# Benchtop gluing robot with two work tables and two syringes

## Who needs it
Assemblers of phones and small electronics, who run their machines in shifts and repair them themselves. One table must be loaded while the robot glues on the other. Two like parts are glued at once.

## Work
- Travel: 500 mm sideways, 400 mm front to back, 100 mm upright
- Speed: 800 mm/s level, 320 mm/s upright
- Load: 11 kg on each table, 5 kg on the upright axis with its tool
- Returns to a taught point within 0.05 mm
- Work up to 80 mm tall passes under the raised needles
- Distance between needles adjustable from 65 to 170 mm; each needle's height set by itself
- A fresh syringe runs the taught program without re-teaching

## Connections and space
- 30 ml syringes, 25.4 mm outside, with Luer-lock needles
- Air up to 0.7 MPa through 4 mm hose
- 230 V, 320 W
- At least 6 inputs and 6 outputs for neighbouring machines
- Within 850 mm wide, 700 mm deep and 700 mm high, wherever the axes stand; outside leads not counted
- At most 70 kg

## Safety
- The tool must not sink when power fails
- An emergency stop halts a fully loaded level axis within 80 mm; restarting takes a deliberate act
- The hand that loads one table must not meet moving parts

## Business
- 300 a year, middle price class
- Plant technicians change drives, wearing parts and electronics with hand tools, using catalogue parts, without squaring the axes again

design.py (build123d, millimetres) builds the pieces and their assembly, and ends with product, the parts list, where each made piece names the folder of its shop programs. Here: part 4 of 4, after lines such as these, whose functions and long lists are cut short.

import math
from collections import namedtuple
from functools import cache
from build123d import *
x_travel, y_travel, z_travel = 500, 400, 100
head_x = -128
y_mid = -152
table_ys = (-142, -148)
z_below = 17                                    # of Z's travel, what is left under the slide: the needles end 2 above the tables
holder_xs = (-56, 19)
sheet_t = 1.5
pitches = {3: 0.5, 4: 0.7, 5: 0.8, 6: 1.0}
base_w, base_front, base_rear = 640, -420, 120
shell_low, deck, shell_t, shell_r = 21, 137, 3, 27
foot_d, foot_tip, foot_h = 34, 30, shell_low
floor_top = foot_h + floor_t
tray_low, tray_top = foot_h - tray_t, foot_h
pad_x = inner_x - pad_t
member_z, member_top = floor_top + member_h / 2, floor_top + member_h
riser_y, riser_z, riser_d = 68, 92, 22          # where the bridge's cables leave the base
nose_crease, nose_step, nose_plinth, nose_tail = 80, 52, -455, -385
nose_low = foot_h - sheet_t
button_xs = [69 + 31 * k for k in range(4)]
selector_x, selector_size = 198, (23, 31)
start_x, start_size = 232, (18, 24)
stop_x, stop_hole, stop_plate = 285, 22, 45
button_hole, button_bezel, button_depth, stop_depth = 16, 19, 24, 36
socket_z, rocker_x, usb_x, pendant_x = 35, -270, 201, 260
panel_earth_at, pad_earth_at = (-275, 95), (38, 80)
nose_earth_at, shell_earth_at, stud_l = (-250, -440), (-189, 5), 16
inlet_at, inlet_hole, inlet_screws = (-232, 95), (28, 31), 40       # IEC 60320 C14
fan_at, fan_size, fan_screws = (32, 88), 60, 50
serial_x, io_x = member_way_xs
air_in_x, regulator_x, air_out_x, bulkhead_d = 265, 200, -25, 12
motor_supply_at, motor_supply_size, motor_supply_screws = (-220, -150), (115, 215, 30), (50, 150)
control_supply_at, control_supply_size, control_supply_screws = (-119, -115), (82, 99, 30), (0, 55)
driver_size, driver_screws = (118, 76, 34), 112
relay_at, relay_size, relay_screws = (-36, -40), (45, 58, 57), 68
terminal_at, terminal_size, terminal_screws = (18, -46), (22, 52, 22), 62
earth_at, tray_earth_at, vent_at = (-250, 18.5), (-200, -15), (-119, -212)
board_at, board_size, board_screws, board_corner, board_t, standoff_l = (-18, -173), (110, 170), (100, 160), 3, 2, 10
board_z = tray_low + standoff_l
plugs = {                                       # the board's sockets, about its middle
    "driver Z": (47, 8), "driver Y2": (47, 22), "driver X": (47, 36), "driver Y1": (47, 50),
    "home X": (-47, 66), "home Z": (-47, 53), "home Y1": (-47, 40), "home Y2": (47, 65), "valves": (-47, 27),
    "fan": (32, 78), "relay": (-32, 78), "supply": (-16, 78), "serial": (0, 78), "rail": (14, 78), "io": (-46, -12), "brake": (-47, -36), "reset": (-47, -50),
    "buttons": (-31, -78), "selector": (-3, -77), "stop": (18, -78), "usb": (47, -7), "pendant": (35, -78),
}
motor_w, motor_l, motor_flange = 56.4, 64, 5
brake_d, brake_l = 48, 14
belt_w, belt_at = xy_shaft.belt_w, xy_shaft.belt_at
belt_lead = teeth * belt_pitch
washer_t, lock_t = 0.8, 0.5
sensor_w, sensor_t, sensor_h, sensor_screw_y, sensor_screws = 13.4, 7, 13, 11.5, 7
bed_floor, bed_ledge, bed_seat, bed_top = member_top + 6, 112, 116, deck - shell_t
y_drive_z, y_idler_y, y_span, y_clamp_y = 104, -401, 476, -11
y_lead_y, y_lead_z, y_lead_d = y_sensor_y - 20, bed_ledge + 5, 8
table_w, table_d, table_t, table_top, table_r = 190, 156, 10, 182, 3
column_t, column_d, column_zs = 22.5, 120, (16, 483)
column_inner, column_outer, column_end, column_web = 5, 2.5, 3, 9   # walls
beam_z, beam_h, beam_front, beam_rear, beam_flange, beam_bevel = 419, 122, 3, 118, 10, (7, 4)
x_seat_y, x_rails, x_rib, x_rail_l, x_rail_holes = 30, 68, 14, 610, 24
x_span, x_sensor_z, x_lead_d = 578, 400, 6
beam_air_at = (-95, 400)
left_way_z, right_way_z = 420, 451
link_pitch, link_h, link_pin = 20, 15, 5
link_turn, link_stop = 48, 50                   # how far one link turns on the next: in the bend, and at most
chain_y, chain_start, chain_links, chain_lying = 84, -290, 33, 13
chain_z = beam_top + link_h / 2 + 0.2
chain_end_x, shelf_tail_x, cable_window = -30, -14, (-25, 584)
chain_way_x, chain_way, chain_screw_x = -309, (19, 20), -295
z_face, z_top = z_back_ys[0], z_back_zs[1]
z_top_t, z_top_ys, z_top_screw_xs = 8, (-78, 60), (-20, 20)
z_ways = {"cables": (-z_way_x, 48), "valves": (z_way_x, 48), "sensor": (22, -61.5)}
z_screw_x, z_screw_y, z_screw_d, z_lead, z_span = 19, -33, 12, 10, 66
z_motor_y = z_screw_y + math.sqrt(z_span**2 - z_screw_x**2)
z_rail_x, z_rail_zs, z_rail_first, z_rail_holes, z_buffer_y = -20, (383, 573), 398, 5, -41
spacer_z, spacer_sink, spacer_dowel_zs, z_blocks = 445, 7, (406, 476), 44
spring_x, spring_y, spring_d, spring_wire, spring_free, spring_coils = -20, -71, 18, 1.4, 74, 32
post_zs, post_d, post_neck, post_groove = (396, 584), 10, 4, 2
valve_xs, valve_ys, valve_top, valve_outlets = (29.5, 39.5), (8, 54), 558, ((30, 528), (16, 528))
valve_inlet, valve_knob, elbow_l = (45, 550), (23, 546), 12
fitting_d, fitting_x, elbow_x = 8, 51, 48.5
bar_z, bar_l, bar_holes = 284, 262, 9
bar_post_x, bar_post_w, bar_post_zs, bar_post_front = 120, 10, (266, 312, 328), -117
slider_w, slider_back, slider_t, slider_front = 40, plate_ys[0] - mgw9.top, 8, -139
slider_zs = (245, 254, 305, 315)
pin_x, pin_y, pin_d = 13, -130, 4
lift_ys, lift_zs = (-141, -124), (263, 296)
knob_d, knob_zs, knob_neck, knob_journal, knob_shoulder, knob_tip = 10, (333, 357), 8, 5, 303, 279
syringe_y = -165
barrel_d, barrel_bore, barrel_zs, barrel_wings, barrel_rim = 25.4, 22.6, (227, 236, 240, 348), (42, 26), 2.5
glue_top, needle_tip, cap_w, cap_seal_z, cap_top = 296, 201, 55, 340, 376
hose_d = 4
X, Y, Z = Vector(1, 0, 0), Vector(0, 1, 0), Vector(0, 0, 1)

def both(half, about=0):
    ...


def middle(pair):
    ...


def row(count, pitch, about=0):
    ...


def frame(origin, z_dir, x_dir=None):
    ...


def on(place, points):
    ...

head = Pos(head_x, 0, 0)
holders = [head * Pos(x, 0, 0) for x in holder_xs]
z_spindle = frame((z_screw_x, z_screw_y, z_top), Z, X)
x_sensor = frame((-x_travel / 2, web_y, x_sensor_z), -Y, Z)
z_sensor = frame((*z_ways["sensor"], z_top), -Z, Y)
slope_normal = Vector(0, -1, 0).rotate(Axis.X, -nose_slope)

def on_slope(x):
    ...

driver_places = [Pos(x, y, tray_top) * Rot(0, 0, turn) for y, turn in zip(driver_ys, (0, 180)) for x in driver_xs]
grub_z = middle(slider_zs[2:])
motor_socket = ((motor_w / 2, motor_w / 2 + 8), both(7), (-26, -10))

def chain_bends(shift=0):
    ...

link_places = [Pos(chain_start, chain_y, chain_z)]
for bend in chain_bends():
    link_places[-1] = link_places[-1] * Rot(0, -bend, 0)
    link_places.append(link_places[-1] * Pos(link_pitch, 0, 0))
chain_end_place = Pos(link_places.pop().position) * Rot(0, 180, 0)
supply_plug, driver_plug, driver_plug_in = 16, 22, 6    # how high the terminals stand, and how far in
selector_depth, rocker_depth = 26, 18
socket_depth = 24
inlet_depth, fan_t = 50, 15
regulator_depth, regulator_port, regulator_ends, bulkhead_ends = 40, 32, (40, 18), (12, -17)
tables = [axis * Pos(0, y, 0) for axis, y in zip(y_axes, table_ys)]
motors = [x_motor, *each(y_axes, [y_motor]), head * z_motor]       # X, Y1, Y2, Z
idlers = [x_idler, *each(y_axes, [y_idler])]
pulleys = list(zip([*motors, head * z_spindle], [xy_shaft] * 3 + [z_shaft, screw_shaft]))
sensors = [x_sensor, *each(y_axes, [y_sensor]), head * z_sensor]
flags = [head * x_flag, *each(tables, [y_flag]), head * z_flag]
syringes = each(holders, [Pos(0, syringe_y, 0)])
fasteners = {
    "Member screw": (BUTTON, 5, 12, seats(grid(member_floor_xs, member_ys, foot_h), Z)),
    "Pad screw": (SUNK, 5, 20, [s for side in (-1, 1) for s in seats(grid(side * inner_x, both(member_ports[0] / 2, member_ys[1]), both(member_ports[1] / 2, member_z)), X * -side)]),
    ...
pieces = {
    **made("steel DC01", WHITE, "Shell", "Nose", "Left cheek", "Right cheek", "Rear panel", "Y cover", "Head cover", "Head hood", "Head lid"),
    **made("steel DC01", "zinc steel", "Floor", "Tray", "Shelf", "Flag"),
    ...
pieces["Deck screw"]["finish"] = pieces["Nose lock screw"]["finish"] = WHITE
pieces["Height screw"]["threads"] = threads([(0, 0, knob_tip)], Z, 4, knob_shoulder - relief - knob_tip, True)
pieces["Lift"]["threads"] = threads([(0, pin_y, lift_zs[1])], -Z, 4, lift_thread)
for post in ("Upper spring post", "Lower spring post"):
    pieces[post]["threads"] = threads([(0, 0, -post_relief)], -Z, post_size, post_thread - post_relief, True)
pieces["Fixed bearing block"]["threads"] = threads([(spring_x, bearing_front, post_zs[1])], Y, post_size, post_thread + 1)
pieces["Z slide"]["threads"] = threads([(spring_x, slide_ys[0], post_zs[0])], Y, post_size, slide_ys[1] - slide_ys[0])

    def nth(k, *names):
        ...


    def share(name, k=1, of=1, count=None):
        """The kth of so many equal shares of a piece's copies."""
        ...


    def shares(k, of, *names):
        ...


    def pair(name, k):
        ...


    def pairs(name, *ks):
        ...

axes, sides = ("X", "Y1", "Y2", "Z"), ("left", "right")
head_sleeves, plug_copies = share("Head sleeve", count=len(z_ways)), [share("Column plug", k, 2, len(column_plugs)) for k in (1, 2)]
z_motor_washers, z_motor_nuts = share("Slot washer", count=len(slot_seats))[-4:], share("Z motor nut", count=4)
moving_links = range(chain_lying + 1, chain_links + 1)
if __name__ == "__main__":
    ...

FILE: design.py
    bodies = {
        "frame": ["Floor-1"],
        "head": [*nth(1, "Carriage", "X belt clamp", "X belt jaw", "Flag", "Z back plate", "Z top plate", "Fixed bearing block", "Free bearing block", "Z rail", "Free outer ring", "Upper spring post",
                      "Z motor", "Z brake", "Shelf", "Valve block", "Head cover", "Head hood", "Head lid", "Chain end", "Z belt", "Balance spring", "Bearing shim"),
                 *share("X block", count=4), *pair("Fixed outer ring", 1), *head_sleeves, *z_motor_washers, *z_motor_nuts, *pairs("Dowel", 3, 4, 5),
                 "Home sensor-4", *share("Sensor screw", 4, 4), *share("Z motor screw"), *share("Flag screw", 1, 4), *pair("Buffer", 1), *pair("Chain screw", 2),
                 *shares(1, 1, "X jaw screw", "Carriage screw", "X clamp screw", "Z back screw", "Z rail screw", "Free block screw", "Fixed block screw", "Z top screw", "Shelf screw", "Valve screw",
                         "Head cover screw")],
        "Z slide": [*nth(1, "Z slide", "Apron", "Z spacer", "Nut bracket", "Ball nut", "Lower spring post", "Tool bracket", "Tool plate", "Crossbar", "Lock rod"), *pair("Z block", 1),
                    *pair("End post", 1), "Flag-4", *pairs("Dowel", 6, 7, 8, 9), *share("Flag screw", 4, 4),
                    *shares(1, 1, "Spacer screw", "Ball nut screw", "Slide screw", "Apron screw", "Crank screw", "Tool plate screw", "Crossbar screw", "Rod screw")],
        "Z spindle": [*nth(1, "Ball screw", "Locknut", "Free inner ring", "Ball screw clip", "Z screw pulley"), *pair("Fixed inner ring", 1), *pair("Pulley screw", 5)],
        **{f"{axis} rotor": [*nth(k, "Rotor", "Pulley"), *pair("Pulley screw", k)] for k, axis in enumerate(axes[:3], 1)},
        "Z rotor": [*nth(1, "Z rotor", "Z motor pulley"), *pair("Pulley screw", 4)],
        **{f"{axis} idler": [f"Idler-{k}", *pair("Idler outer ring", k)] for k, axis in enumerate(axes[:3], 1)},
        **{f"link {k}": [f"Chain link-{k}"] for k in moving_links},
    }
    for k, side in enumerate(sides, 1):
        bodies[f"{side} table"] = [*nth(k, "Table", "Saddle", "Y belt clamp", "Belt jaw"), f"Flag-{k + 1}", *pair("Y block", k), *pair("Dowel", k), *share("Flag screw", k + 1, 4),
                                   *pairs("End buffer", 2 * k + 1, 2 * k + 2), *shares(k, 2, "Y jaw screw", "Saddle screw", "Y clamp screw", "Table screw")]
        bodies[f"{side} slider"] = [*nth(k, "Slider", "Crossbar block", "Thumb screw", "Drag screw"), *pair("Lift pin", k), *shares(k, 2, "Slider screw", "Pin screw")]
        bodies[f"{side} height screw"] = nth(k, "Height screw", "Height screw clip")
        bodies[f"{side} syringe"] = [*nth(k, "Lift", "Holder plate", "Barrel ring", "Barrel bush", "Star knob", "Needle guide", "Needle bush", "Bush screw", "Barrel", "Glue", "Piston", "Air cap",
                                          "Cap seal", "Cap ferrule", "Needle hub", "Needle"), *shares(k, 2, "Holder screw", "Ring screw", "Guide screw", "Lift screw")]
    bodies["left table"] += ["Phone back-1", "Phone frame-1"]

    joins = [
        *[["Nose-1", f"{side} cheek-1", "weld"] for side in ("Left", "Right")],                                             # TIG, ground flush
        ["Head cover-1", "Head hood-1", "weld"], ["Head cover-1", "Head lid-1", "weld"], ["Head hood-1", "Head lid-1", "weld"],
        *[[c, "Tray-1", "press"] for c in share("Standoff", count=4)], *[[c, "Nose-1", "press"] for c in pair("Nose nut", 1)],
        *[[f"Earth stud-{k}", sheet, "press"] for k, sheet in enumerate(("Floor-1", "Rear panel-1", "Nose-1", "Shell-1", "Tray-1"), 1)],
        *[[c, column_, "press"] for copies, column_ in zip(plug_copies, ("Left column-1", "Right column-1")) for c in copies],
        *[[c, "Cross member-2", "press"] for c in pair("Member sleeve", 1)], *[[c, "Z top plate-1", "press"] for c in head_sleeves], ["Beam sleeve-1", "Beam-1", "press"],
        *[[f"{name} sleeve-{k}", seat, "press"] for k, side in enumerate(("Left", "Right"), 1)
          for name, seat in (("Riser", f"{side} pad-1"), ("Column", f"{side} column-1"), ("Bed", f"Y bed-{k}"))],
        ["Program selector-1", "Nose-1", "snap"], ["Mains switch-1", "Nose-1", "snap"],
        *[[ring, f"Idler-{k}", "press"] for k in (1, 2, 3) for ring in pair("Idler outer ring", k)],
        ["Buffer-1", "Free bearing block-1", "press"], ["Buffer-2", "Fixed bearing block-1", "press"],
        *[[c, seat, "press"] for k, seat in enumerate(["Saddle-1", "Saddle-2", "Carriage-1", *["Z back plate-1"] * 2, *["Tool bracket-1"] * 2, "Z spacer-1", "Nut bracket-1"], 1) for c in pair("Dowel", k)],
        *[[c, seat, "press"] for k, seat in enumerate(["Cross member-1", *["Cross member-2"] * 4, "Left pad-1", "Right pad-1", *["Beam-1"] * 2], 1) for c in pair("Frame dowel", k)],
        *[[f"Cap ferrule-{k}", f"Air cap-{k}", "crimp"] for k in (1, 2)],
        *[[f"Needle hub-{k}", f"Barrel-{k}", "press"] for k in (1, 2)],                                                     # a Luer taper, whose locking thread is left off
        *[[*nth(k, a, b), "press"] for k in (1, 2) for a, b in (("Piston", "Barrel"), ("Cap seal", "Barrel"), ("Cap seal", "Air cap"))],
        ["Phone back-1", "Table-1", "rests"], ["Phone frame-1", "Table-1", "rests"],
    ]

    def slide(name, on_, moves, at, axis, low, high, **more):
        return {"name": name, "type": "slide", "on": on_, "moves": moves, "at": tuple(at), "axis": tuple(axis), "range": [low, high], **more}

    def hinge(name, on_, place, **more):
        return {"name": name, "type": "hinge", "on": on_, "moves": name, "at": tuple(place.position), "axis": tuple(Plane(place).z_dir), **more}

    pitch_room, pitch_end = holder_xs[1] - holder_xs[0] - cap_w, bar_post_x - bar_post_w / 2 - slider_w / 2
    lift_range = (slider_zs[1] - lift_zs[0], knob_shoulder - lift_zs[1])
    pose_bends = chain_bends()
    # Each pitch slide ends at its post and at the other syringe as that stands now; together they give 55 to 190 between the needles.
    joints = [
        slide("X", "frame", "head", (head_x, x_seat_y, beam_z), X, *both(x_travel / 2, -head_x)),
        *[slide(axis, "frame", f"{side} table", table.position + Z * bed_seat, Y, *both(y_travel / 2, y_mid - y)) for axis, side, table, y in zip(axes[1:], sides, tables, table_ys)],
        slide("Z", "head", "Z slide", (head_x + z_rail_x, z_face, spacer_z), Z, -z_below, z_travel - z_below),
        *[hinge(f"{axis} rotor", "head" if axis == "Z" else "frame", place * Pos(0, 0, shaft.belt_at)) for axis, (place, shaft) in zip(axes, pulleys)],
        *[hinge(f"{axis} idler", "frame", place * Pos(0, 0, belt_at)) for axis, place in zip(axes, idlers)],
        hinge("Z spindle", "head", head * z_spindle),
        *[hinge(f"link {k}", f"link {k - 1}" if k > moving_links[0] else "frame", frame(link_places[k - 1].position, -Y),
                range=[-pose_bends[k - 1] - 0.3, link_stop - pose_bends[k - 1]], limp=True) for k in moving_links],
    ]
    for k, (side, place, span) in enumerate(zip(sides, holders, ((-pitch_end - holder_xs[0], pitch_room), (-pitch_room, pitch_end - holder_xs[1]))), 1):
        joints += [slide(f"{side} pitch", "Z slide", f"{side} slider", place.position + Vector(0, slider_back, bar_z), X, *span, holds_by=[f"Thumb screw-{k}", "Lock rod-1"]),
                   slide(f"{side} height", f"{side} slider", f"{side} syringe", place.position + Vector(0, pin_y, bar_z), Z, *lift_range, holds_by=[f"Lift screw-{k}", f"Lift pin-{2 * k}"]),
                   hinge(f"{side} height screw", f"{side} slider", place * Pos(0, pin_y, grub_z), range=[-360 * z / pitches[4] for z in lift_range[::-1]], holds_by=nth(k, "Drag screw", "Height screw"))]

    belts, belt_clamps = ("X belt-1", "Y belt-1", "Y belt-2"), ("X belt clamp-1", "Y belt clamp-1", "Y belt clamp-2")
    couples = [
        *[{"follows": f"{axis} rotor", "drive": axis, "ratio": way * 360 / belt_lead, "between": [f"Pulley-{k}", clamp], "belt": belt}
          for k, (axis, way, clamp, belt) in enumerate(zip(axes, (-1, 1, 1), belt_clamps, belts), 1)],
        *[{"follows": f"{axis} idler", "drive": f"{axis} rotor", "between": nth(k, "Idler", "Pulley"), "belt": belt} for k, (axis, belt) in enumerate(zip(axes, belts), 1)],
        {"follows": "Z spindle", "drive": "Z", "ratio": -360 / z_lead, "between": ["Ball screw-1", "Ball nut-1"], "unit": True},
        {"follows": "Z rotor", "drive": "Z spindle", "between": nth(1, "Z motor pulley", "Z screw pulley"), "belt": "Z belt-1"},
        *[{"follows": f"{side} height", "drive": f"{side} height screw", "ratio": -pitches[4] / 360, "between": nth(k, "Lift", "Height screw")} for k, side in enumerate(sides, 1)],
    ]

    # ------------------------------------------------------------ cables and hoses
    # 230 V (90 to 260), 320 W: inlet with 4 A fuse and filter > rocker (both poles) > control supply, and on through two poles of the contactor (9 A) > motor supply, which limits its own inrush.
    #   Earth: inlet > stud in the floor, alone under its first nut; from under the second, a wire each to both supplies, tray, rear panel, nose, shell and the bridge's left pad.
    # 36 V 8.9 A, motor supply > terminal block > four drivers (4.2 A peak; 0.75 mm2) > motors X, Y1, Y2, Z (3 A a phase; 4 x 0.5 mm2). The board reads this rail at the terminal block.
    # 24 V 2.2 A, control supply > board, which makes 5 V and 3.3 V and gives: step, direction and enable to each driver; 24 V to four home sensors, each on an input of its own; the fan (85 mA).
    # 24 V RUN, through the stop button's first contact and the contactor's third pole: the contactor's own coil (70 mA), Z's brake (210 mA) and two valves (42 mA each), each of these
    #   three on an output of its own, and the loads of the 8 outputs. Only the reset button's second contact, in series with the contactor's mirror contact, starts it: neither
    #   a released stop button nor a welded contactor runs again.
    # A stop cuts RUN at once, so the brake closes. The button's second contact makes the controller brake X and Y (0.12 s and 50 mm from 800 mm/s with 11 kg), while a capacitor holds
    #   the contactor for 0.5 s; then the motor supply is off, whatever the controller does.
    # Five buttons and the selector are inputs; USB, pendant, RS232 and 8 + 8 inputs and outputs each have a lead to their socket. No encoders.
    # Cables are tied at both ends of the chain and to pads on the floor. Each lead that leaves the tray, the nose or the rear panel has a plug or terminal there and a service loop
    #   of 250. Ties, loops and ring terminals are left off

    def bent(d, body, *corners):
        """Straight runs between these corners, joined by bends of three diameters and a little."""
        points = [Vector(c) for c in corners]
        ways = [(b - a).normalized() for a, b in zip(points, points[1:])]
        through = [(points[0], ways[0])]
        for p, a, b in zip(points[1:], ways, ways[1:]):
            cut = (3 * d + 0.5) * math.tan(math.radians(a.get_angle(b)) / 2)
            through += [(p - a * cut, a), (p + b * cut, b)]
        through.append((points[-1], ways[-1]))
        return [[body, tuple(p), tuple(way)] for k, (p, way) in enumerate(through) if not k or (p - through[k - 1][0]).length > 0.5]

    def cable(d, colour, *corners, then=()):
        return {"d": d, "finish": f"{colour} rubber", "through": bent(d, "frame", *corners) + list(then)}

    def rising(x, y, z, height):
        return (x, y, z), (x, y, height)

    def plug(name, height, aside=0):
        return rising(board_at[0] + plugs[name][0] + aside, board_at[1] + plugs[name][1], board_z + board_t + 7, height)

    def driver(axis, x, height):
        place = driver_places[("Z", "Y2", "Y1", "X").index(axis)]
        return rising(*(place * Pos(x, driver_size[1] / 2 - driver_plug_in, driver_plug)).position, height)

    def supply(at, size, x, height):
        return rising(at[0] + x, at[1] + size[1] / 2 - 6.5, tray_top + supply_plug, height)

    def square(a, b):
        """From the top of one terminal along x, then along y, and down into another."""
        return *a, (b[1][0], a[1][1], a[1][2]), *b[::-1]

    def in_head(d, *corners):
        return bent(d, "head", *on(head, corners))

    def from_slope(x, depth, z):
        start, corner = on(on_slope(x), [(0, 0, -depth), (0, 0, -depth - 9)])
        return start, corner, (x, corner.Y, z)

    def to_board(name, y, low, high, x, aside=0):
        end = plug(name, high, aside)
        return (x, y, low), (end[0][0], y, low), (end[0][0], y, high), *end[::-1]

    hollow_x = base_w / 2 + (column_t + column_inner - column_outer) / 2
    rise_x = chain_way_x - 5

    def up_left(x, y):
        return (x, -70, riser_z), (x, y, riser_z), (-hollow_x, y, riser_z)

    def in_riser(name):
        return riser_y + lanes[name] - lanes["motor"]

    def into_chain(name):
        y, to = in_riser(name), chain_y + lanes[name]
        return ((-hollow_x, y, left_way_z - 9.5), (rise_x, y, left_way_z + 9), (rise_x, y, left_way_z + 22), (rise_x, to, left_way_z + 42), (rise_x, to, chain_z),
                (chain_start + link_pitch * (chain_lying - 0.5), to, chain_z))

    def along_chain(name):
        return [[f"link {k}", tuple((link_places[k - 1] * Pos(link_pitch / 2, lanes[name], 0)).position), tuple(Plane(link_places[k - 1]).x_dir)] for k in moving_links[:-1]]

    def out_of_chain(name, x, z):
        """Up from behind the last link's crossbar."""
        y = chain_y + lanes[name]
        return (chain_end_x + 9.8, y, shelf_run), (x, y, shelf_run), (x, y, z)

    def to_head(name, d, x, rise, *corners):
        """From the board's socket of this name up the left column and through the chain."""
        start = plug(name, low_run)
        return cable(d, "grey", *start, (x, start[0][1], low_run), (x, -70, low_run), *up_left(x, in_riser(name)), *into_chain(name),
                     then=along_chain(name) + in_head(d, *out_of_chain(name, *rise), *corners))

    def at_relay(x, side, reach):
        """Into the contactor's terminals in front (-1) or behind (1)."""
        face = relay_at[1] + side * relay_size[1] / 2
        return (relay_at[0] + x, face + side * reach, relay_z), (relay_at[0] + x, face, relay_z)

    def from_earth(x, y):
        return earth_at[0] + x, earth_at[1] + y, bond_z

    def y_motor_lead(k):
        return (motors[k] * Pos(motor_socket[0][1], 0, middle(motor_socket[2]))).position

    def y_sensor_lead(k, x):
        end = (sensors[k] * Pos(-2.5, -sensor_t / 2, 3)).position
        return (x, y_lead_y, y_lead_z), (end.X, y_lead_y, y_lead_z), end

    low_run, power_run, motor_run, shelf_run, top_run = 60, 63, 65.5, chain_end_place.position.Z, z_top + z_top_t + 10
    lanes = {"home Z": -8.2, "motor": -3.9, "brake": 0.05, "valves": 3.5, "air": 7.7}    # across the chain
    mains, control = (motor_supply_at, motor_supply_size), (control_supply_at, control_supply_size)
    relay_z, terminal_top, brake_z = tray_top + 38, tray_top + terminal_size[2], z_top - motor_l - brake_l / 2
    inlet_y, rocker_y, socket_y, rear_socket_y = base_rear - inlet_depth, nose_plinth + rocker_depth, nose_plinth + socket_depth, base_rear - socket_depth
    earth_z, bond_z, air_y, EARTH = floor_top + 2, floor_top + 6, base_rear - regulator_port, "#8fb820"
    mains_in, motor_out, serial_from = supply(*control, -30, power_run), supply(*mains, 45, power_run), plug("serial", 90)

    cables = [
        cable(6, "black", (inlet_at[0], inlet_y, 102), (inlet_at[0], -345, 102), (rocker_x - 4, -345, 102), (rocker_x - 4, -345, socket_z), (rocker_x - 4, rocker_y, socket_z)),
        cable(6, "black", (rocker_x + 4, rocker_y, socket_z), (rocker_x + 4, -380, socket_z), (rocker_x + 4, -380, 80), (rocker_x + 4, -240, 80), (rocker_x + 4, -180, power_run),
              (rocker_x + 4, mains_in[1][1], power_run), *mains_in[::-1]),
        cable(4, "black", *supply(*control, -10, relay_z), *at_relay(-14, -1, 17)),
        cable(4, "black", *at_relay(-14, 1, 15)[::-1], (motor_supply_at[0] - 15, *at_relay(-14, 1, 15)[0][1:]), *supply(*mains, -15, relay_z)[::-1]),
        cable(2.5, EARTH, (inlet_at[0] + 8, inlet_y, 86), (inlet_at[0] + 8, earth_at[1], 86), (inlet_at[0] + 8, earth_at[1], earth_z), (earth_at[0] + 4, earth_at[1], earth_z)),
        cable(2.5, EARTH, from_earth(0, -3.5), (earth_at[0], -25, bond_z), (earth_at[0], -25, 51), *supply(*mains, earth_at[0] - motor_supply_at[0], 51)[::-1]),
        cable(2.5, EARTH, from_earth(3.5, -2), (control_supply_at[0] - 20, earth_at[1] - 2, bond_z), (control_supply_at[0] - 20, -45, bond_z), (control_supply_at[0] - 20, -45, 51),
              *supply(*control, -20, 51)[::-1]),
        cable(2.5, EARTH, from_earth(2.5, -3), (tray_earth_at[0] - 1.7, tray_earth_at[1] + 1.1, bond_z)),
        cable(2.5, EARTH, from_earth(-3.5, -1.5), (panel_earth_at[0], earth_at[1] - 1.5, bond_z), (panel_earth_at[0], earth_at[1] - 1.5, panel_earth_at[1]),
              (panel_earth_at[0], base_rear - stud_l, panel_earth_at[1])),
        cable(2.5, EARTH, *rising(*earth_at, foot_h + stud_l, 96), *rising(*nose_earth_at, nose_low + stud_l, 96)[::-1]),
        cable(2.5, EARTH, from_earth(2.5, 3), (-232, 25, bond_z), (-232, 25, 90), *rising(*shell_earth_at, 90, deck - stud_l)),
        cable(2.5, EARTH, from_earth(-3.5, 1.5), (-266, 21, bond_z), (-266, 21, pad_earth_at[1]), (-266, *pad_earth_at), (-pad_x + lock_t + 4, *pad_earth_at)),
        cable(4, "red", *motor_out, (motor_out[1][0], -2, power_run), (terminal_at[0] - 6, -2, power_run), *rising(terminal_at[0] - 6, terminal_at[1] + 15, terminal_top, power_run)[::-1]),
        *[cable(4, "red", *square(rising(terminal_at[0] + 6, y, terminal_top, power_run), driver(axis, 12, power_run))) for axis, y in zip(("Z", "Y2", "Y1", "X"), row(4, 10, terminal_at[1] + 5))],
        cable(2.5, "red", *plug("rail", low_run), *rising(terminal_at[0] - 6, terminal_at[1] - 15, terminal_top, low_run)[::-1]),
        cable(3, "red", *square(plug("supply", low_run), supply(*control, 25, low_run))),
        *[cable(3, "grey", *square(plug(f"driver {axis}", low_run), driver(axis, -33, low_run))) for axis in axes],
        cable(3, "grey", *plug("relay", relay_z), *at_relay(14, -1, 22)),
        *[cable(1.6, colour, *plug("fan", fan_at[1], aside), (fan_at[0] + aside, -40, fan_at[1]), (fan_at[0] + aside, base_rear - sheet_t - fan_t, fan_at[1]))
          for colour, aside in zip(("red", "black"), both(1.25))],
        cable(3, "grey", *serial_from, (serial_from[0][0], 5, 90), (serial_from[0][0], 5, member_z), (serial_x, 5, member_z), (serial_x, rear_socket_y, member_z)),
        cable(5, "grey", *plug("io", 92), (-12, board_at[1] + plugs["io"][1], 92), (-12, 12, 92), (-12, 12, member_z), (io_x, 12, member_z), (io_x, rear_socket_y, member_z)),
        *[cable(1.6, "grey", *from_slope(x, button_depth, 60), *to_board("buttons", -340 - 2.5 * k, 60, 80, x, 11.25 - 2.5 * k))
          for k, x in enumerate(x for at in (*button_xs, start_x) for x in both(2.5, at))],
        cable(2.5, "grey", *from_slope(button_xs[3], button_depth, 56), *to_board("reset", -327, 56, 76, button_xs[3])),
        cable(4, "grey", *from_slope(selector_x, selector_depth, 53), *to_board("selector", -372, 53, 84, selector_x)),
        cable(4, "grey", *from_slope(stop_x, stop_depth, 46), *to_board("stop", -380, 46, 84, stop_x)),
        cable(3, "black", (usb_x, socket_y, socket_z), *to_board("usb", -332, socket_z, 88, usb_x)),
        cable(3, "grey", (pendant_x, socket_y, socket_z), *to_board("pendant", -322, socket_z, 78, pendant_x)),

        cable(5, "black", *driver("Y1", 36, power_run), *rising(30, driver("Y1", 36, 0)[0][1], power_run, y_drive_z), (y_motor_lead(1).X, *driver("Y1", 36, y_drive_z)[1][1:]), y_motor_lead(1)),
        cable(5, "black", *driver("Y2", 36, y_drive_z), (y_motor_lead(2).X, *driver("Y2", 36, y_drive_z)[1][1:]), y_motor_lead(2)),
        cable(5, "black", *driver("X", 36, power_run), (285, *driver("X", 36, power_run)[1][1:]), (285, -10, riser_z), (285, riser_y, riser_z), (hollow_x, riser_y, riser_z),
              (hollow_x, riser_y, right_way_z), (x_span / 2 + motor_socket[1][1], riser_y, right_way_z)),
        cable(3, "grey", *plug("home Y1", low_run), (-212, board_at[1] + plugs["home Y1"][1], low_run), (-212, -15, low_run), (-212, -15, y_lead_z), *y_sensor_lead(1, -212)),
        cable(3, "grey", *plug("home Y2", y_lead_z), *y_sensor_lead(2, board_at[0] + plugs["home Y2"][0])),
        cable(3, "grey", *plug("home X", low_run), (-296, board_at[1] + plugs["home X"][1], low_run), (-296, -70, low_run), *up_left(-296, riser_y - 8), (-hollow_x, riser_y - 8, left_way_z),
              (-312, riser_y - 8, left_way_z), (-302, 78, left_way_z), (-x_travel / 2, 78, left_way_z), (-x_travel / 2, 78, x_sensor_z), x_sensor.position),
        cable(5, "black", *driver("Z", 36, motor_run), (-284, *driver("Z", 36, motor_run)[1][1:]), (-284, -100, motor_run), *up_left(-284, riser_y), *into_chain("motor"),
              then=along_chain("motor") + in_head(5, *out_of_chain("motor", -36, 571), (-34.5, z_motor_y + motor_socket[1][1], 571))),
        to_head("home Z", 3, -290, (-30.3, 552), (-30.3, 47, 552), (-36.5, 46.2, top_run), (-28, z_ways["sensor"][1], top_run), (*z_ways["sensor"], top_run), z_sensor.position),
        to_head("brake", 2.5, -278, (-38, 539), (-38, z_motor_y, 539), (-38, z_motor_y, brake_z), (-brake_d / 2, z_motor_y, brake_z)),
        to_head("valves", 4, -272, (-35, 577), (-36, 49.8, 577), (-36, 49.8, top_run), (*z_ways["valves"], top_run), (*z_ways["valves"], valve_top)),
    ]

    # Air, 0.7 MPa at most: rear union > filter and regulator > rear union > hose up behind the bridge > union in the beam's cover > drag chain > valves in the head > a hose to each air cap, with a loop for Z's stroke.
    # A closed valve joins its barrel to the ejector, whose slight vacuum keeps the needle from dripping. Each valve is timed by itself, which matches the two doses.
    def hose(*through):
        return {"d": hose_d, "finish": "clear", "through": [[body, tuple(p), tuple(Vector(way).normalized())] for body, p, way in through]}

    def head_point(x, y, z):
        return head_x + x, y, z

    def slack(y, z, out, r=13):
        """Back, up and forward again beside the hood."""
        return [("head", head_point(fitting_x + out, y + dy, z + dz), way) for dy, dz, way in ((out, 0, Y), (out + r, r, Z), (out, 2 * r, -Y))]

    union_in, union_out = base_rear + bulkhead_ends[1], base_rear + bulkhead_ends[0]
    (y1, z1), (y2, z2), (beam_air_x, beam_air_z), hose_y = *valve_outlets, beam_air_at, base_rear + 30
    cables += [
        hose(*bent(hose_d, "frame", (air_in_x, union_in, member_z), (air_in_x, air_y, member_z), (regulator_x + regulator_ends[0], air_y, member_z))),
        hose(*bent(hose_d, "frame", (regulator_x - regulator_ends[1], air_y, member_z), (air_out_x, air_y, member_z), (air_out_x, union_in, member_z))),
        hose(("frame", (air_out_x, union_out, member_z), Y), ("frame", (air_out_x, hose_y, 70), Z), ("frame", (-37, hose_y, 150), (-0.45, 0, 1)), ("frame", (-72, hose_y, 220), (-0.5, 0, 1)),
             ("frame", (beam_air_x, hose_y, 320), Z), ("frame", (beam_air_x, hose_y, beam_air_z - 20), Z), ("frame", (beam_air_x, beam_rear + sheet_t + bulkhead_ends[0], beam_air_z), -Y)),
        hose(*bent(hose_d, "frame", (beam_air_x, beam_rear + sheet_t + bulkhead_ends[1], beam_air_z), (beam_air_x, air_y, beam_air_z), (rise_x, chain_y + lanes["air"], beam_air_z), *into_chain("air")[-2:]),
             *along_chain("air"),
             *in_head(hose_d, *out_of_chain("air", -33, valve_inlet[1]), (elbow_x, chain_y + lanes["air"], valve_inlet[1]), Vector(elbow_x, *valve_inlet) + Y * elbow_l)),
        hose(("head", head_point(fitting_x, y1, z1), X), *slack(y1, z1, 13),
             ("head", head_point(57, -12, 540), (-0.1, -1, -0.6)), ("head", head_point(50, -85, 500), (-0.5, -0.8, -0.7)),
             ("left syringe", head_point(-28, -140, 425), (-0.8, -0.5, -1)), ("left syringe", head_point(holder_xs[0], syringe_y, cap_top), -Z)),
        hose(("head", head_point(fitting_x, y2, z2), X), *slack(y2, z2, 19),
             ("head", head_point(66, -18, 525), (-0.1, -1, -0.7)), ("head", head_point(46, -92, 480), (-0.3, -1, -0.8)),
             ("right syringe", head_point(25, -155, 410), (-0.1, -0.4, -1)), ("right syringe", head_point(holder_xs[1], syringe_y, cap_top), -Z)),
    ]

    # ------------------------------------------------------------ order of assembly
    # Set screws, and all screws in the drives and on the moving bodies, go in with medium thread locker, which is left off
    # Service: with the Y covers off, two screws free the nose, which uncovers the Y tensioners; the rear panel uncovers the Y motors, the beam's cover X's motor and tensioner, the
    #   head's cover all of Z. A Y belt is changed with table, cover, saddle and guard off; holes in the saddle reach its jaw's screws. The face strip swings out past a column, and a key
    #   reaches the X belt's clamp and the head's own screws through the Z slide. With the robot laid on its left side, eight screws free the tray with all the electrics; the frame
    #   stays as it is.
    def put(copies, way=Z, travel=60):
        return [{"put": [copies] if isinstance(copies, str) else list(copies), "from": tuple(way), "travel": travel}]

    def first(*copies):
        return [{"put": list(copies)}]

    def group(name, steps, way, travel):
        return [{"group": name, "steps": steps}, *put(f"@{name}", way, travel)]

    def laid(copies, how="threaded"):                               # the chain comes with its links snapped together
        return [{"put": [copy], "in_place": how} for copy in copies]

    def drive(name, k=1, of=1):
        """Screws go in along their own axes, one step for each direction."""
        _, _, length, places = fasteners[name]
        ways = {}
        for copy in share(name, k, of):
            way = Plane(places[int(copy.rpartition("-")[2]) - 1]).z_dir
            ways.setdefault(tuple(round(v, 4) + 0 for v in way), []).append(copy)
        return [step for way, copies in ways.items() for step in put(copies, way, length + 20)]

    def out(place):
        return Plane(place).z_dir

    def motor_steps(k, motor, pulley):
        way = out(motors[k - 1])
        return group(f"{axes[k - 1]} motor", first(*motor) + put(pulley, way, 30) + drive("Pulley screw", k, 5), -way, 45)

    def belt_drive_steps(k):
        return sensor_steps(k) + motor_steps(k, nth(k, "Motor", "Rotor"), f"Pulley-{k}") + drive("Motor screw", k, 3) + idler_steps(k)

    def earthing(k, way):
        return put(f"Earth stud-{k}", -way, 20) + put(f"Earth lock washer-{k}", way, 20) + put(f"Earth nut-{k}", way, 20)

    def idler_steps(k):
        way, (inner, outer) = out(idlers[k - 1]), (pair("Idler inner ring", k), pair("Idler outer ring", k))
        wheel = first(f"Idler-{k}") + put([inner[0], outer[0]], -way, 10) + put([inner[1], outer[1]], way, 10)
        steps = first(f"Tension plate-{k}") + put(f"Idler axle-{k}", way, 15) + drive("Axle screw", k, 3) + group(f"{axes[k - 1]} idler wheel", wheel, way, 30) + put(f"Idler clip-{k}", -Plane(idlers[k - 1]).x_dir, 10)
        return (group(f"{axes[k - 1]} tensioner", steps, -way, 45) + put(pair("Slot washer", k), -way, 10) + drive("Tension screw", k, 3)
                + group(f"{axes[k - 1]} jack", first(f"Jack block-{k}") + drive("Jack screw", k, 3), -way, 30) + drive("Jack block screw", k, 3))

    def sensor_steps(k):
        return put(f"Home sensor-{k}", out(sensors[k - 1]), 50) + drive("Sensor screw", k, 4)

    def flag_steps(k):
        return put(f"Flag-{k}", out(flags[k - 1]), 30) + drive("Flag screw", k, 4)

    def one_by_one(copies, way, travel):
        return [step for copy in copies for step in put(copy, way, travel)]

    def y_axis_steps(k):
        """The belt is threaded round both wheels, and its ends are laid on the open jaw before the clamp goes on."""
        steps = (first(f"Y bed-{k}") + put(f"Y rail-{k}", Z, 40) + drive("Y rail screw", k, 2) + one_by_one(pair("Y block", k)[::-1], -Y, 330)
                 + put(f"Bed sleeve-{k}", -X, 15) + belt_drive_steps(k + 1))
        return (group(f"Y{k} axis", steps, Z, 100) + drive("Bed screw", k, 2) + put(f"Belt jaw-{k}", Z, 40) + laid([f"Y belt-{k}"]) + put(f"Y belt clamp-{k}", Z, 40)
                + drive("Y jaw screw", k, 2))

    def saddle_steps(k):
        saddle = first(f"Saddle-{k}") + flag_steps(k + 1) + put(pair("Dowel", k), Z, 10) + put(pair("End buffer", 2 * k + 1), -Y, 20) + put(pair("End buffer", 2 * k + 2), Y, 20)
        return (put(f"Belt guard-{k}", Z, 20) + drive("Guard screw", k, 2) + group(f"Y{k} saddle", saddle, Z, 60) + drive("Saddle screw", k, 2) + drive("Y clamp screw", k, 2)
                + put(pair("Y end plate", k), Z, 80) + drive("End plate screw", k, 2))

    def table_steps(k):
        return put(f"Y cover-{k}", Z, 40) + drive("Y cover screw", k, 2) + put(f"Table-{k}", Z, 20) + drive("Table screw", k, 2)

    def column_steps(k, way):
        side = sides[k - 1]
        return group(f"{side} column", first(f"{side.title()} column-1") + put(f"Column sleeve-{k}", -way, 10), way, 20) + drive("Column screw", k, 2) + put(f"Riser sleeve-{k}", -way, 20)

    def holder_steps(k):
        stage = (first(f"Slider-{k}") + put(f"Thumb screw-{k}", Z, 12))
        holder = (first(f"Holder plate-{k}") + put(f"Barrel ring-{k}", -Y, 20) + drive("Ring screw", k, 2) + put(f"Barrel bush-{k}", Z, 20) + put(f"Needle guide-{k}", -Z, 20)
                  + drive("Guide screw", k, 2) + put(f"Needle bush-{k}", -Z, 15) + drive("Bush screw", k, 2))
        cap = first(*nth(k, "Air cap", "Cap ferrule")) + put(f"Cap seal-{k}", -Z, 15)
        syringe = (first(f"Barrel-{k}") + put(nth(k, "Needle hub", "Needle"), -Z, 15) + laid([f"Glue-{k}"], "poured") + put(f"Piston-{k}", Z, 70) + group(f"{sides[k - 1]} cap", cap, Z, 25))
        syringe[-1]["turn"] = {"at": tuple(syringes[k - 1].position), "axis": tuple(Z), "angle": 90}
        return (group(f"{sides[k - 1]} stage", stage, -Y, 40) + drive("Slider screw", k, 2) + put(f"Lift-{k}", -Y, 30) + put(pair("Lift pin", k), Z, 80) + drive("Pin screw", k, 2)
                + put(f"Height screw-{k}", Z, 55) + put(f"Height screw clip-{k}", -Y, 20) + drive("Drag screw", k, 2) + drive("Lift screw", k, 2)
                + group(f"{sides[k - 1]} holder", holder, -Y, 40) + drive("Holder screw", k, 2)), group(f"{sides[k - 1]} barrel", syringe, Z, 110) + put(f"Star knob-{k}", -Y, 15)

    holder_parts = [holder_steps(k) for k in (1, 2)]
    nose_steps = (first("Nose-1") + put("Left cheek-1", -X, 30) + put("Right cheek-1", X, 30) + earthing(3, Z) + put(pair("Nose nut", 1), -Z, 10)
                  + [step for name, k in (("Purge", 1), ("Run", 1), ("Run", 2), ("Reset", 1), ("Start", 1)) for step in put(nth(k, f"{name} button", f"{name} lens"), slope_normal, 30)]
                  + put(share("Button nut", count=5), -slope_normal, 28) + put("Program selector-1", slope_normal, 35) + put("Stop plate-1", slope_normal, 10)
                  + put(nth(1, "Stop switch", "Stop mushroom"), slope_normal, 45) + put("Stop nut-1", -slope_normal, 40) + put(nth(1, "Mains switch", "Mains rocker"), -Y, 25)
                  + put("USB socket-1", Y, 20) + drive("USB screw") + put(nth(1, "Serial socket", "Serial insert"), Y, 20) + put(pair("Socket post", 1), -Y, 10))
    rear_steps = (first("Rear panel-1") + earthing(2, -Y) + put(nth(1, "Mains inlet", "Fan", "Air regulator"), -Y, 30) + drive("Rear unit screw") + drive("Fan screw")
                  + put(share("Rear unit nut", count=4) + share("Fan nut", count=4), -Y, 15) + put(nth(2, "Serial socket", "Serial insert"), -Y, 20)
                  + put(nth(1, "IO socket", "IO insert"), -Y, 20) + put(pair("Socket post", 2) + pair("Socket post", 3), Y, 10) + put(pair("Air union", 1), Y, 25) + put(pair("Union nut", 1), -Y, 25))
    tray_steps = (first("Tray-1") + put(share("Standoff", count=4), -Z, 15) + earthing(5, Z)
                  + put([*nth(1, "Motor supply", "Control supply", "Stop relay", "Terminal block", "Controller board"), *share("Driver", count=4)])
                  + drive("Motor supply screw") + drive("Control supply screw") + drive("Unit screw") + drive("Board screw"))
    carriage_steps = first("Carriage-1") + flag_steps(1) + put(pair("Dowel", 3), -Y, 10)
    beam_steps = (first("Beam-1") + put(pair("Frame dowel", 8), -X, 20) + put(pair("Frame dowel", 9), X, 20) + put("Beam sleeve-1", Y, 15) + belt_drive_steps(1)
                  + put("X belt jaw-1", -Y, 50) + laid(["X belt-1"]) + put("X belt clamp-1", -Y, 50) + drive("X jaw screw")
                  + put(pair("X rail", 1), -Y, 40) + drive("X rail screw") + put(["X block-2", "X block-4"], -X, 260) + put(["X block-1", "X block-3"], -X, 220)
                  + group("X carriage", carriage_steps, -Y, 50) + drive("Carriage screw") + drive("X clamp screw")
                  + [step for k, way in ((1, X), (2, -X)) for step in group(f"X end {k}", first(f"End block-{k}") + put(pair("End buffer", k), way, 20), -Y, 40)]
                  + drive("End block screw") + put("Face strip-1", -Y, 20) + drive("Strip screw"))
    spindle_steps = (first("Ball screw-1", "Ball nut-1") + group("nut bracket", first("Nut bracket-1") + put(pair("Dowel", 9), -Y, 10), -Z, 120) + put("Fixed bearing block-1", Z, 60) + put("Bearing shim-1", Z, 50)
                     + put(nth(1, "Fixed inner ring", "Fixed outer ring"), Z, 50) + put(nth(2, "Fixed inner ring", "Fixed outer ring"), Z, 50) + put("Locknut-1", Z, 40)
                     + put("Buffer-2", -Z, 10) + put("Upper spring post-1", -Y, 12) + put(nth(1, "Free inner ring", "Free outer ring"), -Z, 15) + put("Ball screw clip-1", -X, 10)
                     + group("free bearing", first("Free bearing block-1") + put("Buffer-1", Z, 10), -Z, 20))
    slide_steps = (first("Z slide-1") + flag_steps(4) + put("Lower spring post-1", -Y, 12) + put("Apron-1", -Y, 20) + drive("Apron screw")
                   + group("tool bracket", first("Tool bracket-1") + put(pair("Dowel", 6), Y, 10) + put(pair("Dowel", 7), -Y, 10), -Y, 40) + drive("Crank screw"))
    cover_steps = first("Head cover-1") + put("Head hood-1", Y, 20) + put("Head lid-1", Z, 20)
    z_top_steps = (first("Z top plate-1") + put(head_sleeves, Z, 12) + sensor_steps(4) + motor_steps(4, nth(1, "Z motor", "Z rotor", "Z brake"), "Z motor pulley-1")
                   + drive("Z motor screw") + put(z_motor_washers, Z, 15) + put(z_motor_nuts, Z, 15))

    # The base is built on trestles that leave its underside free. The floor is screwed tight once the beds' dowels have placed the members, and the ball nut once the slide has placed it.
    # The Z belt is hung over the motor's flanged pulley, then pushed down over the screw's plain one.
    order = [
        *first("Floor-1"), *earthing(1, Z), *put("Earth lock washer-6", Z, 20), *put("Earth nut-6", Z, 20),
        *put(share("Foot", count=6), -Z, 20), *drive("Foot screw"), *put(share("Foot nut", count=6), Z, 15), *put(share("Nose screw", count=3) + share("Rear lip screw", count=3), -Z, 20),
        *put(pair("Cross member", 1), Z, 40), *put(pair("Member sleeve", 1), Y, 45), *put(pairs("Frame dowel", 1, 2, 3), Z, 20), *put(pair("Frame dowel", 4), -X, 20), *put(pair("Frame dowel", 5), X, 20),
        *put("Left pad-1", -X, 20), *put("Right pad-1", X, 20), *drive("Pad screw"), *put("Earth lock washer-7", X, 10), *drive("Earth screw"),
        *y_axis_steps(1), *y_axis_steps(2), *drive("Member screw"),
        *group("shell", first("Shell-1") + earthing(4, -Z), Z, 150), *drive("Deck screw"), *saddle_steps(1), *saddle_steps(2),
        *group("nose", nose_steps, -Y, 80), *drive("Nose lock screw"), *table_steps(1), *table_steps(2),
        *put(pair("Frame dowel", 6), -X, 20), *put(pair("Frame dowel", 7), X, 20),
        *column_steps(1, -X), *group("beam", beam_steps, X, 20), *drive("Beam screw", 1, 2), *column_steps(2, X), *drive("Beam screw", 2, 2), *put(plug_copies[0], -X, 10), *put(plug_copies[1], X, 10),
        *group("rear panel", rear_steps, Y, 70), *drive("Rear panel screw"),
        *group("Z back", first("Z back plate-1") + put(pairs("Dowel", 4, 5), -Y, 10), -Y, 20), *drive("Z back screw"),
        *put("Z rail-1", -Y, 20), *drive("Z rail screw"), *one_by_one(pair("Z block", 1), Z, 205),
        *group("spacer", first("Z spacer-1") + put(pair("Dowel", 8), -Y, 10), -Y, 20), *drive("Spacer screw"), *group("Z screw", spindle_steps, -Y, 60), *drive("Fixed block screw"), *drive("Free block screw"),
        *group("slide", slide_steps, -Y, 50), *drive("Slide screw"), *drive("Ball nut screw"), *put("Balance spring-1", -Y, 30),
        *group("shelf", first("Shelf-1") + put("Valve block-1", Z, 20) + drive("Valve screw"), Y, 130), *drive("Shelf screw"),
        *group("Z top", z_top_steps, Z, 90), *drive("Z top screw"), *put("Z screw pulley-1", Z, 35), *drive("Pulley screw", 5, 5), *laid(["Z belt-1"]),
        *put("Chain anchor-1", Z, 20), *drive("Chain screw", 1, 2), *put("Chain end-1", Z, 20), *drive("Chain screw", 2, 2), *laid(share("Chain link", count=chain_links), "opened"),
        *group("beam cover", first("Beam cover-1") + put("Air union-3", Y, 25) + put("Union nut-3", -Y, 25), Y, 25), *drive("Beam cover screw"), *put(pair("Column cap", 1), Z, 20), *drive("Column cap screw"),
        *group("tray", tray_steps, -Z, 70), *drive("Tray screw"),
        *group("head cover", cover_steps, Z, 280), *drive("Head cover screw"),
        *put("Tool plate-1", -Y, 20), *drive("Tool plate screw"), *put("Crossbar-1", -Y, 20), *put(share("Crossbar screw")[1:-1], -Y, 20),
        *put("Crossbar block-1", -X, 110), *put("Crossbar block-2", X, 140), *put("End post-1", -X, 30), *put("End post-2", X, 30), *put(share("Crossbar screw")[::bar_holes - 1], -Y, 20),
        *holder_parts[0][0], *holder_parts[1][0], *put("Lock rod-1", X, 260), *drive("Rod screw"), *holder_parts[0][1], *holder_parts[1][1],
        *put(["Phone back-1", "Phone frame-1"], -Y, 150),
    ]

    def traverse(start, end, seconds, **others):
        """X in short steps, with the drag chain rolling along; others: axis = (from, to)."""
        count = math.ceil(abs(end - start) / 4)
        steps = []
        for n in range(1, count + 1):
            x = start + (end - start) * n / count
            bends = chain_bends(x)
            move = {"X": x, **{axis: a + (b - a) * n / count for axis, (a, b) in others.items()}, **{f"link {k}": bends[k - 1] - pose_bends[k - 1] for k in moving_links}}
            steps.append({"move": move, "seconds": seconds / count, "steady": True})
        return steps

    show = [
        {"move": {"Z": -8, "Y1": 25}, "seconds": 0.4}, {"move": {"Y1": -65}, "seconds": 0.6}, *traverse(0, 44, 0.4), {"move": {"Y1": 25}, "seconds": 0.6},
        {"move": {"Z": 50, "Y2": -200}, "seconds": 0.8}, *traverse(44, 255, 1.4, Y1=(25, -205), Y2=(-200, 30)),
        {"move": {"Z": -8}, "seconds": 0.5}, {"move": {"Y2": -60}, "seconds": 0.7}, {"move": {"Z": 50}, "seconds": 0.6},
    ]

    # An open machine with no guard: the axes can pinch, and Z can drive a needle into the work. Only the programs and the stop button prevent it.
    belt_pull, screw_pull = 2000 * math.pi / belt_lead, 0.9 * 2000 * math.pi / z_lead      # newtons for 1 N m; the motors give 1.5 held and 0.9 at speed
    product = {
        "name": "Twin-table, twin-syringe glue dispensing robot",
        "yearly": 300,
        "pieces": pieces,
        "bodies": bodies,
        "joins": joins,
        "joints": joints,
        "couples": couples,
        "loops": [{"between": [f"link {chain_links}", "head"], "at": tuple(chain_end_place.position), "axis": tuple(-Y)}],
        "springs": [{"copy": "Balance spring-1", "from": ["head", head_point(spring_x, spring_y, post_zs[1] - post_neck / 2)], "to": ["Z slide", head_point(spring_x, spring_y, post_zs[0] + post_neck / 2)]}],
        "drives": [*[{"joint": axis, "by": nth(k, "Motor", "Rotor"), "rated": round(0.9 * belt_pull), "peak": round(1.5 * belt_pull), "speed": 800} for k, axis in enumerate(axes[:3], 1)],
                   # Z: 0.4 N m at 1920 rpm. Slide and 5 kg ask 0.12 N m of the brake's 0.6.
                   {"joint": "Z", "by": nth(1, "Z motor", "Z rotor"), "rated": round(0.4 * screw_pull), "peak": round(1.5 * screw_pull), "speed": 320, "brake": True}],
        "tools": [{"on": "Tool plate-1", "at": head_point(0, syringe_y, bar_z), "payload_kg": 5},
                  *[{"on": f"Table-{k}", "at": tuple(table.position + Z * table_top), "payload_kg": 11} for k, table in enumerate(tables, 1)]],
        "carries": [{"on": [f"Table-{k}"], "newtons": 110} for k in (1, 2)],
        "cables": cables,
        "order": order,
        "show": show,
        "spec": {"grams": 56000,
                 "size": [687, None, 618], "volts": 230, "watts": 320,
                 "flows": [{"of": "air", "bar": 7, "in": (air_in_x, union_out - 4, member_z), "out": (air_in_x, union_in + 4, member_z), "bore": 2.5},
                           *[{"of": "glue", "bar": 7, "in": tuple(s.position + Z * middle(barrel_zs[:2])), "out": tuple(s.position + Z * (needle_tip + 4)), "bore": 0.5} for s in syringes]]},
    }
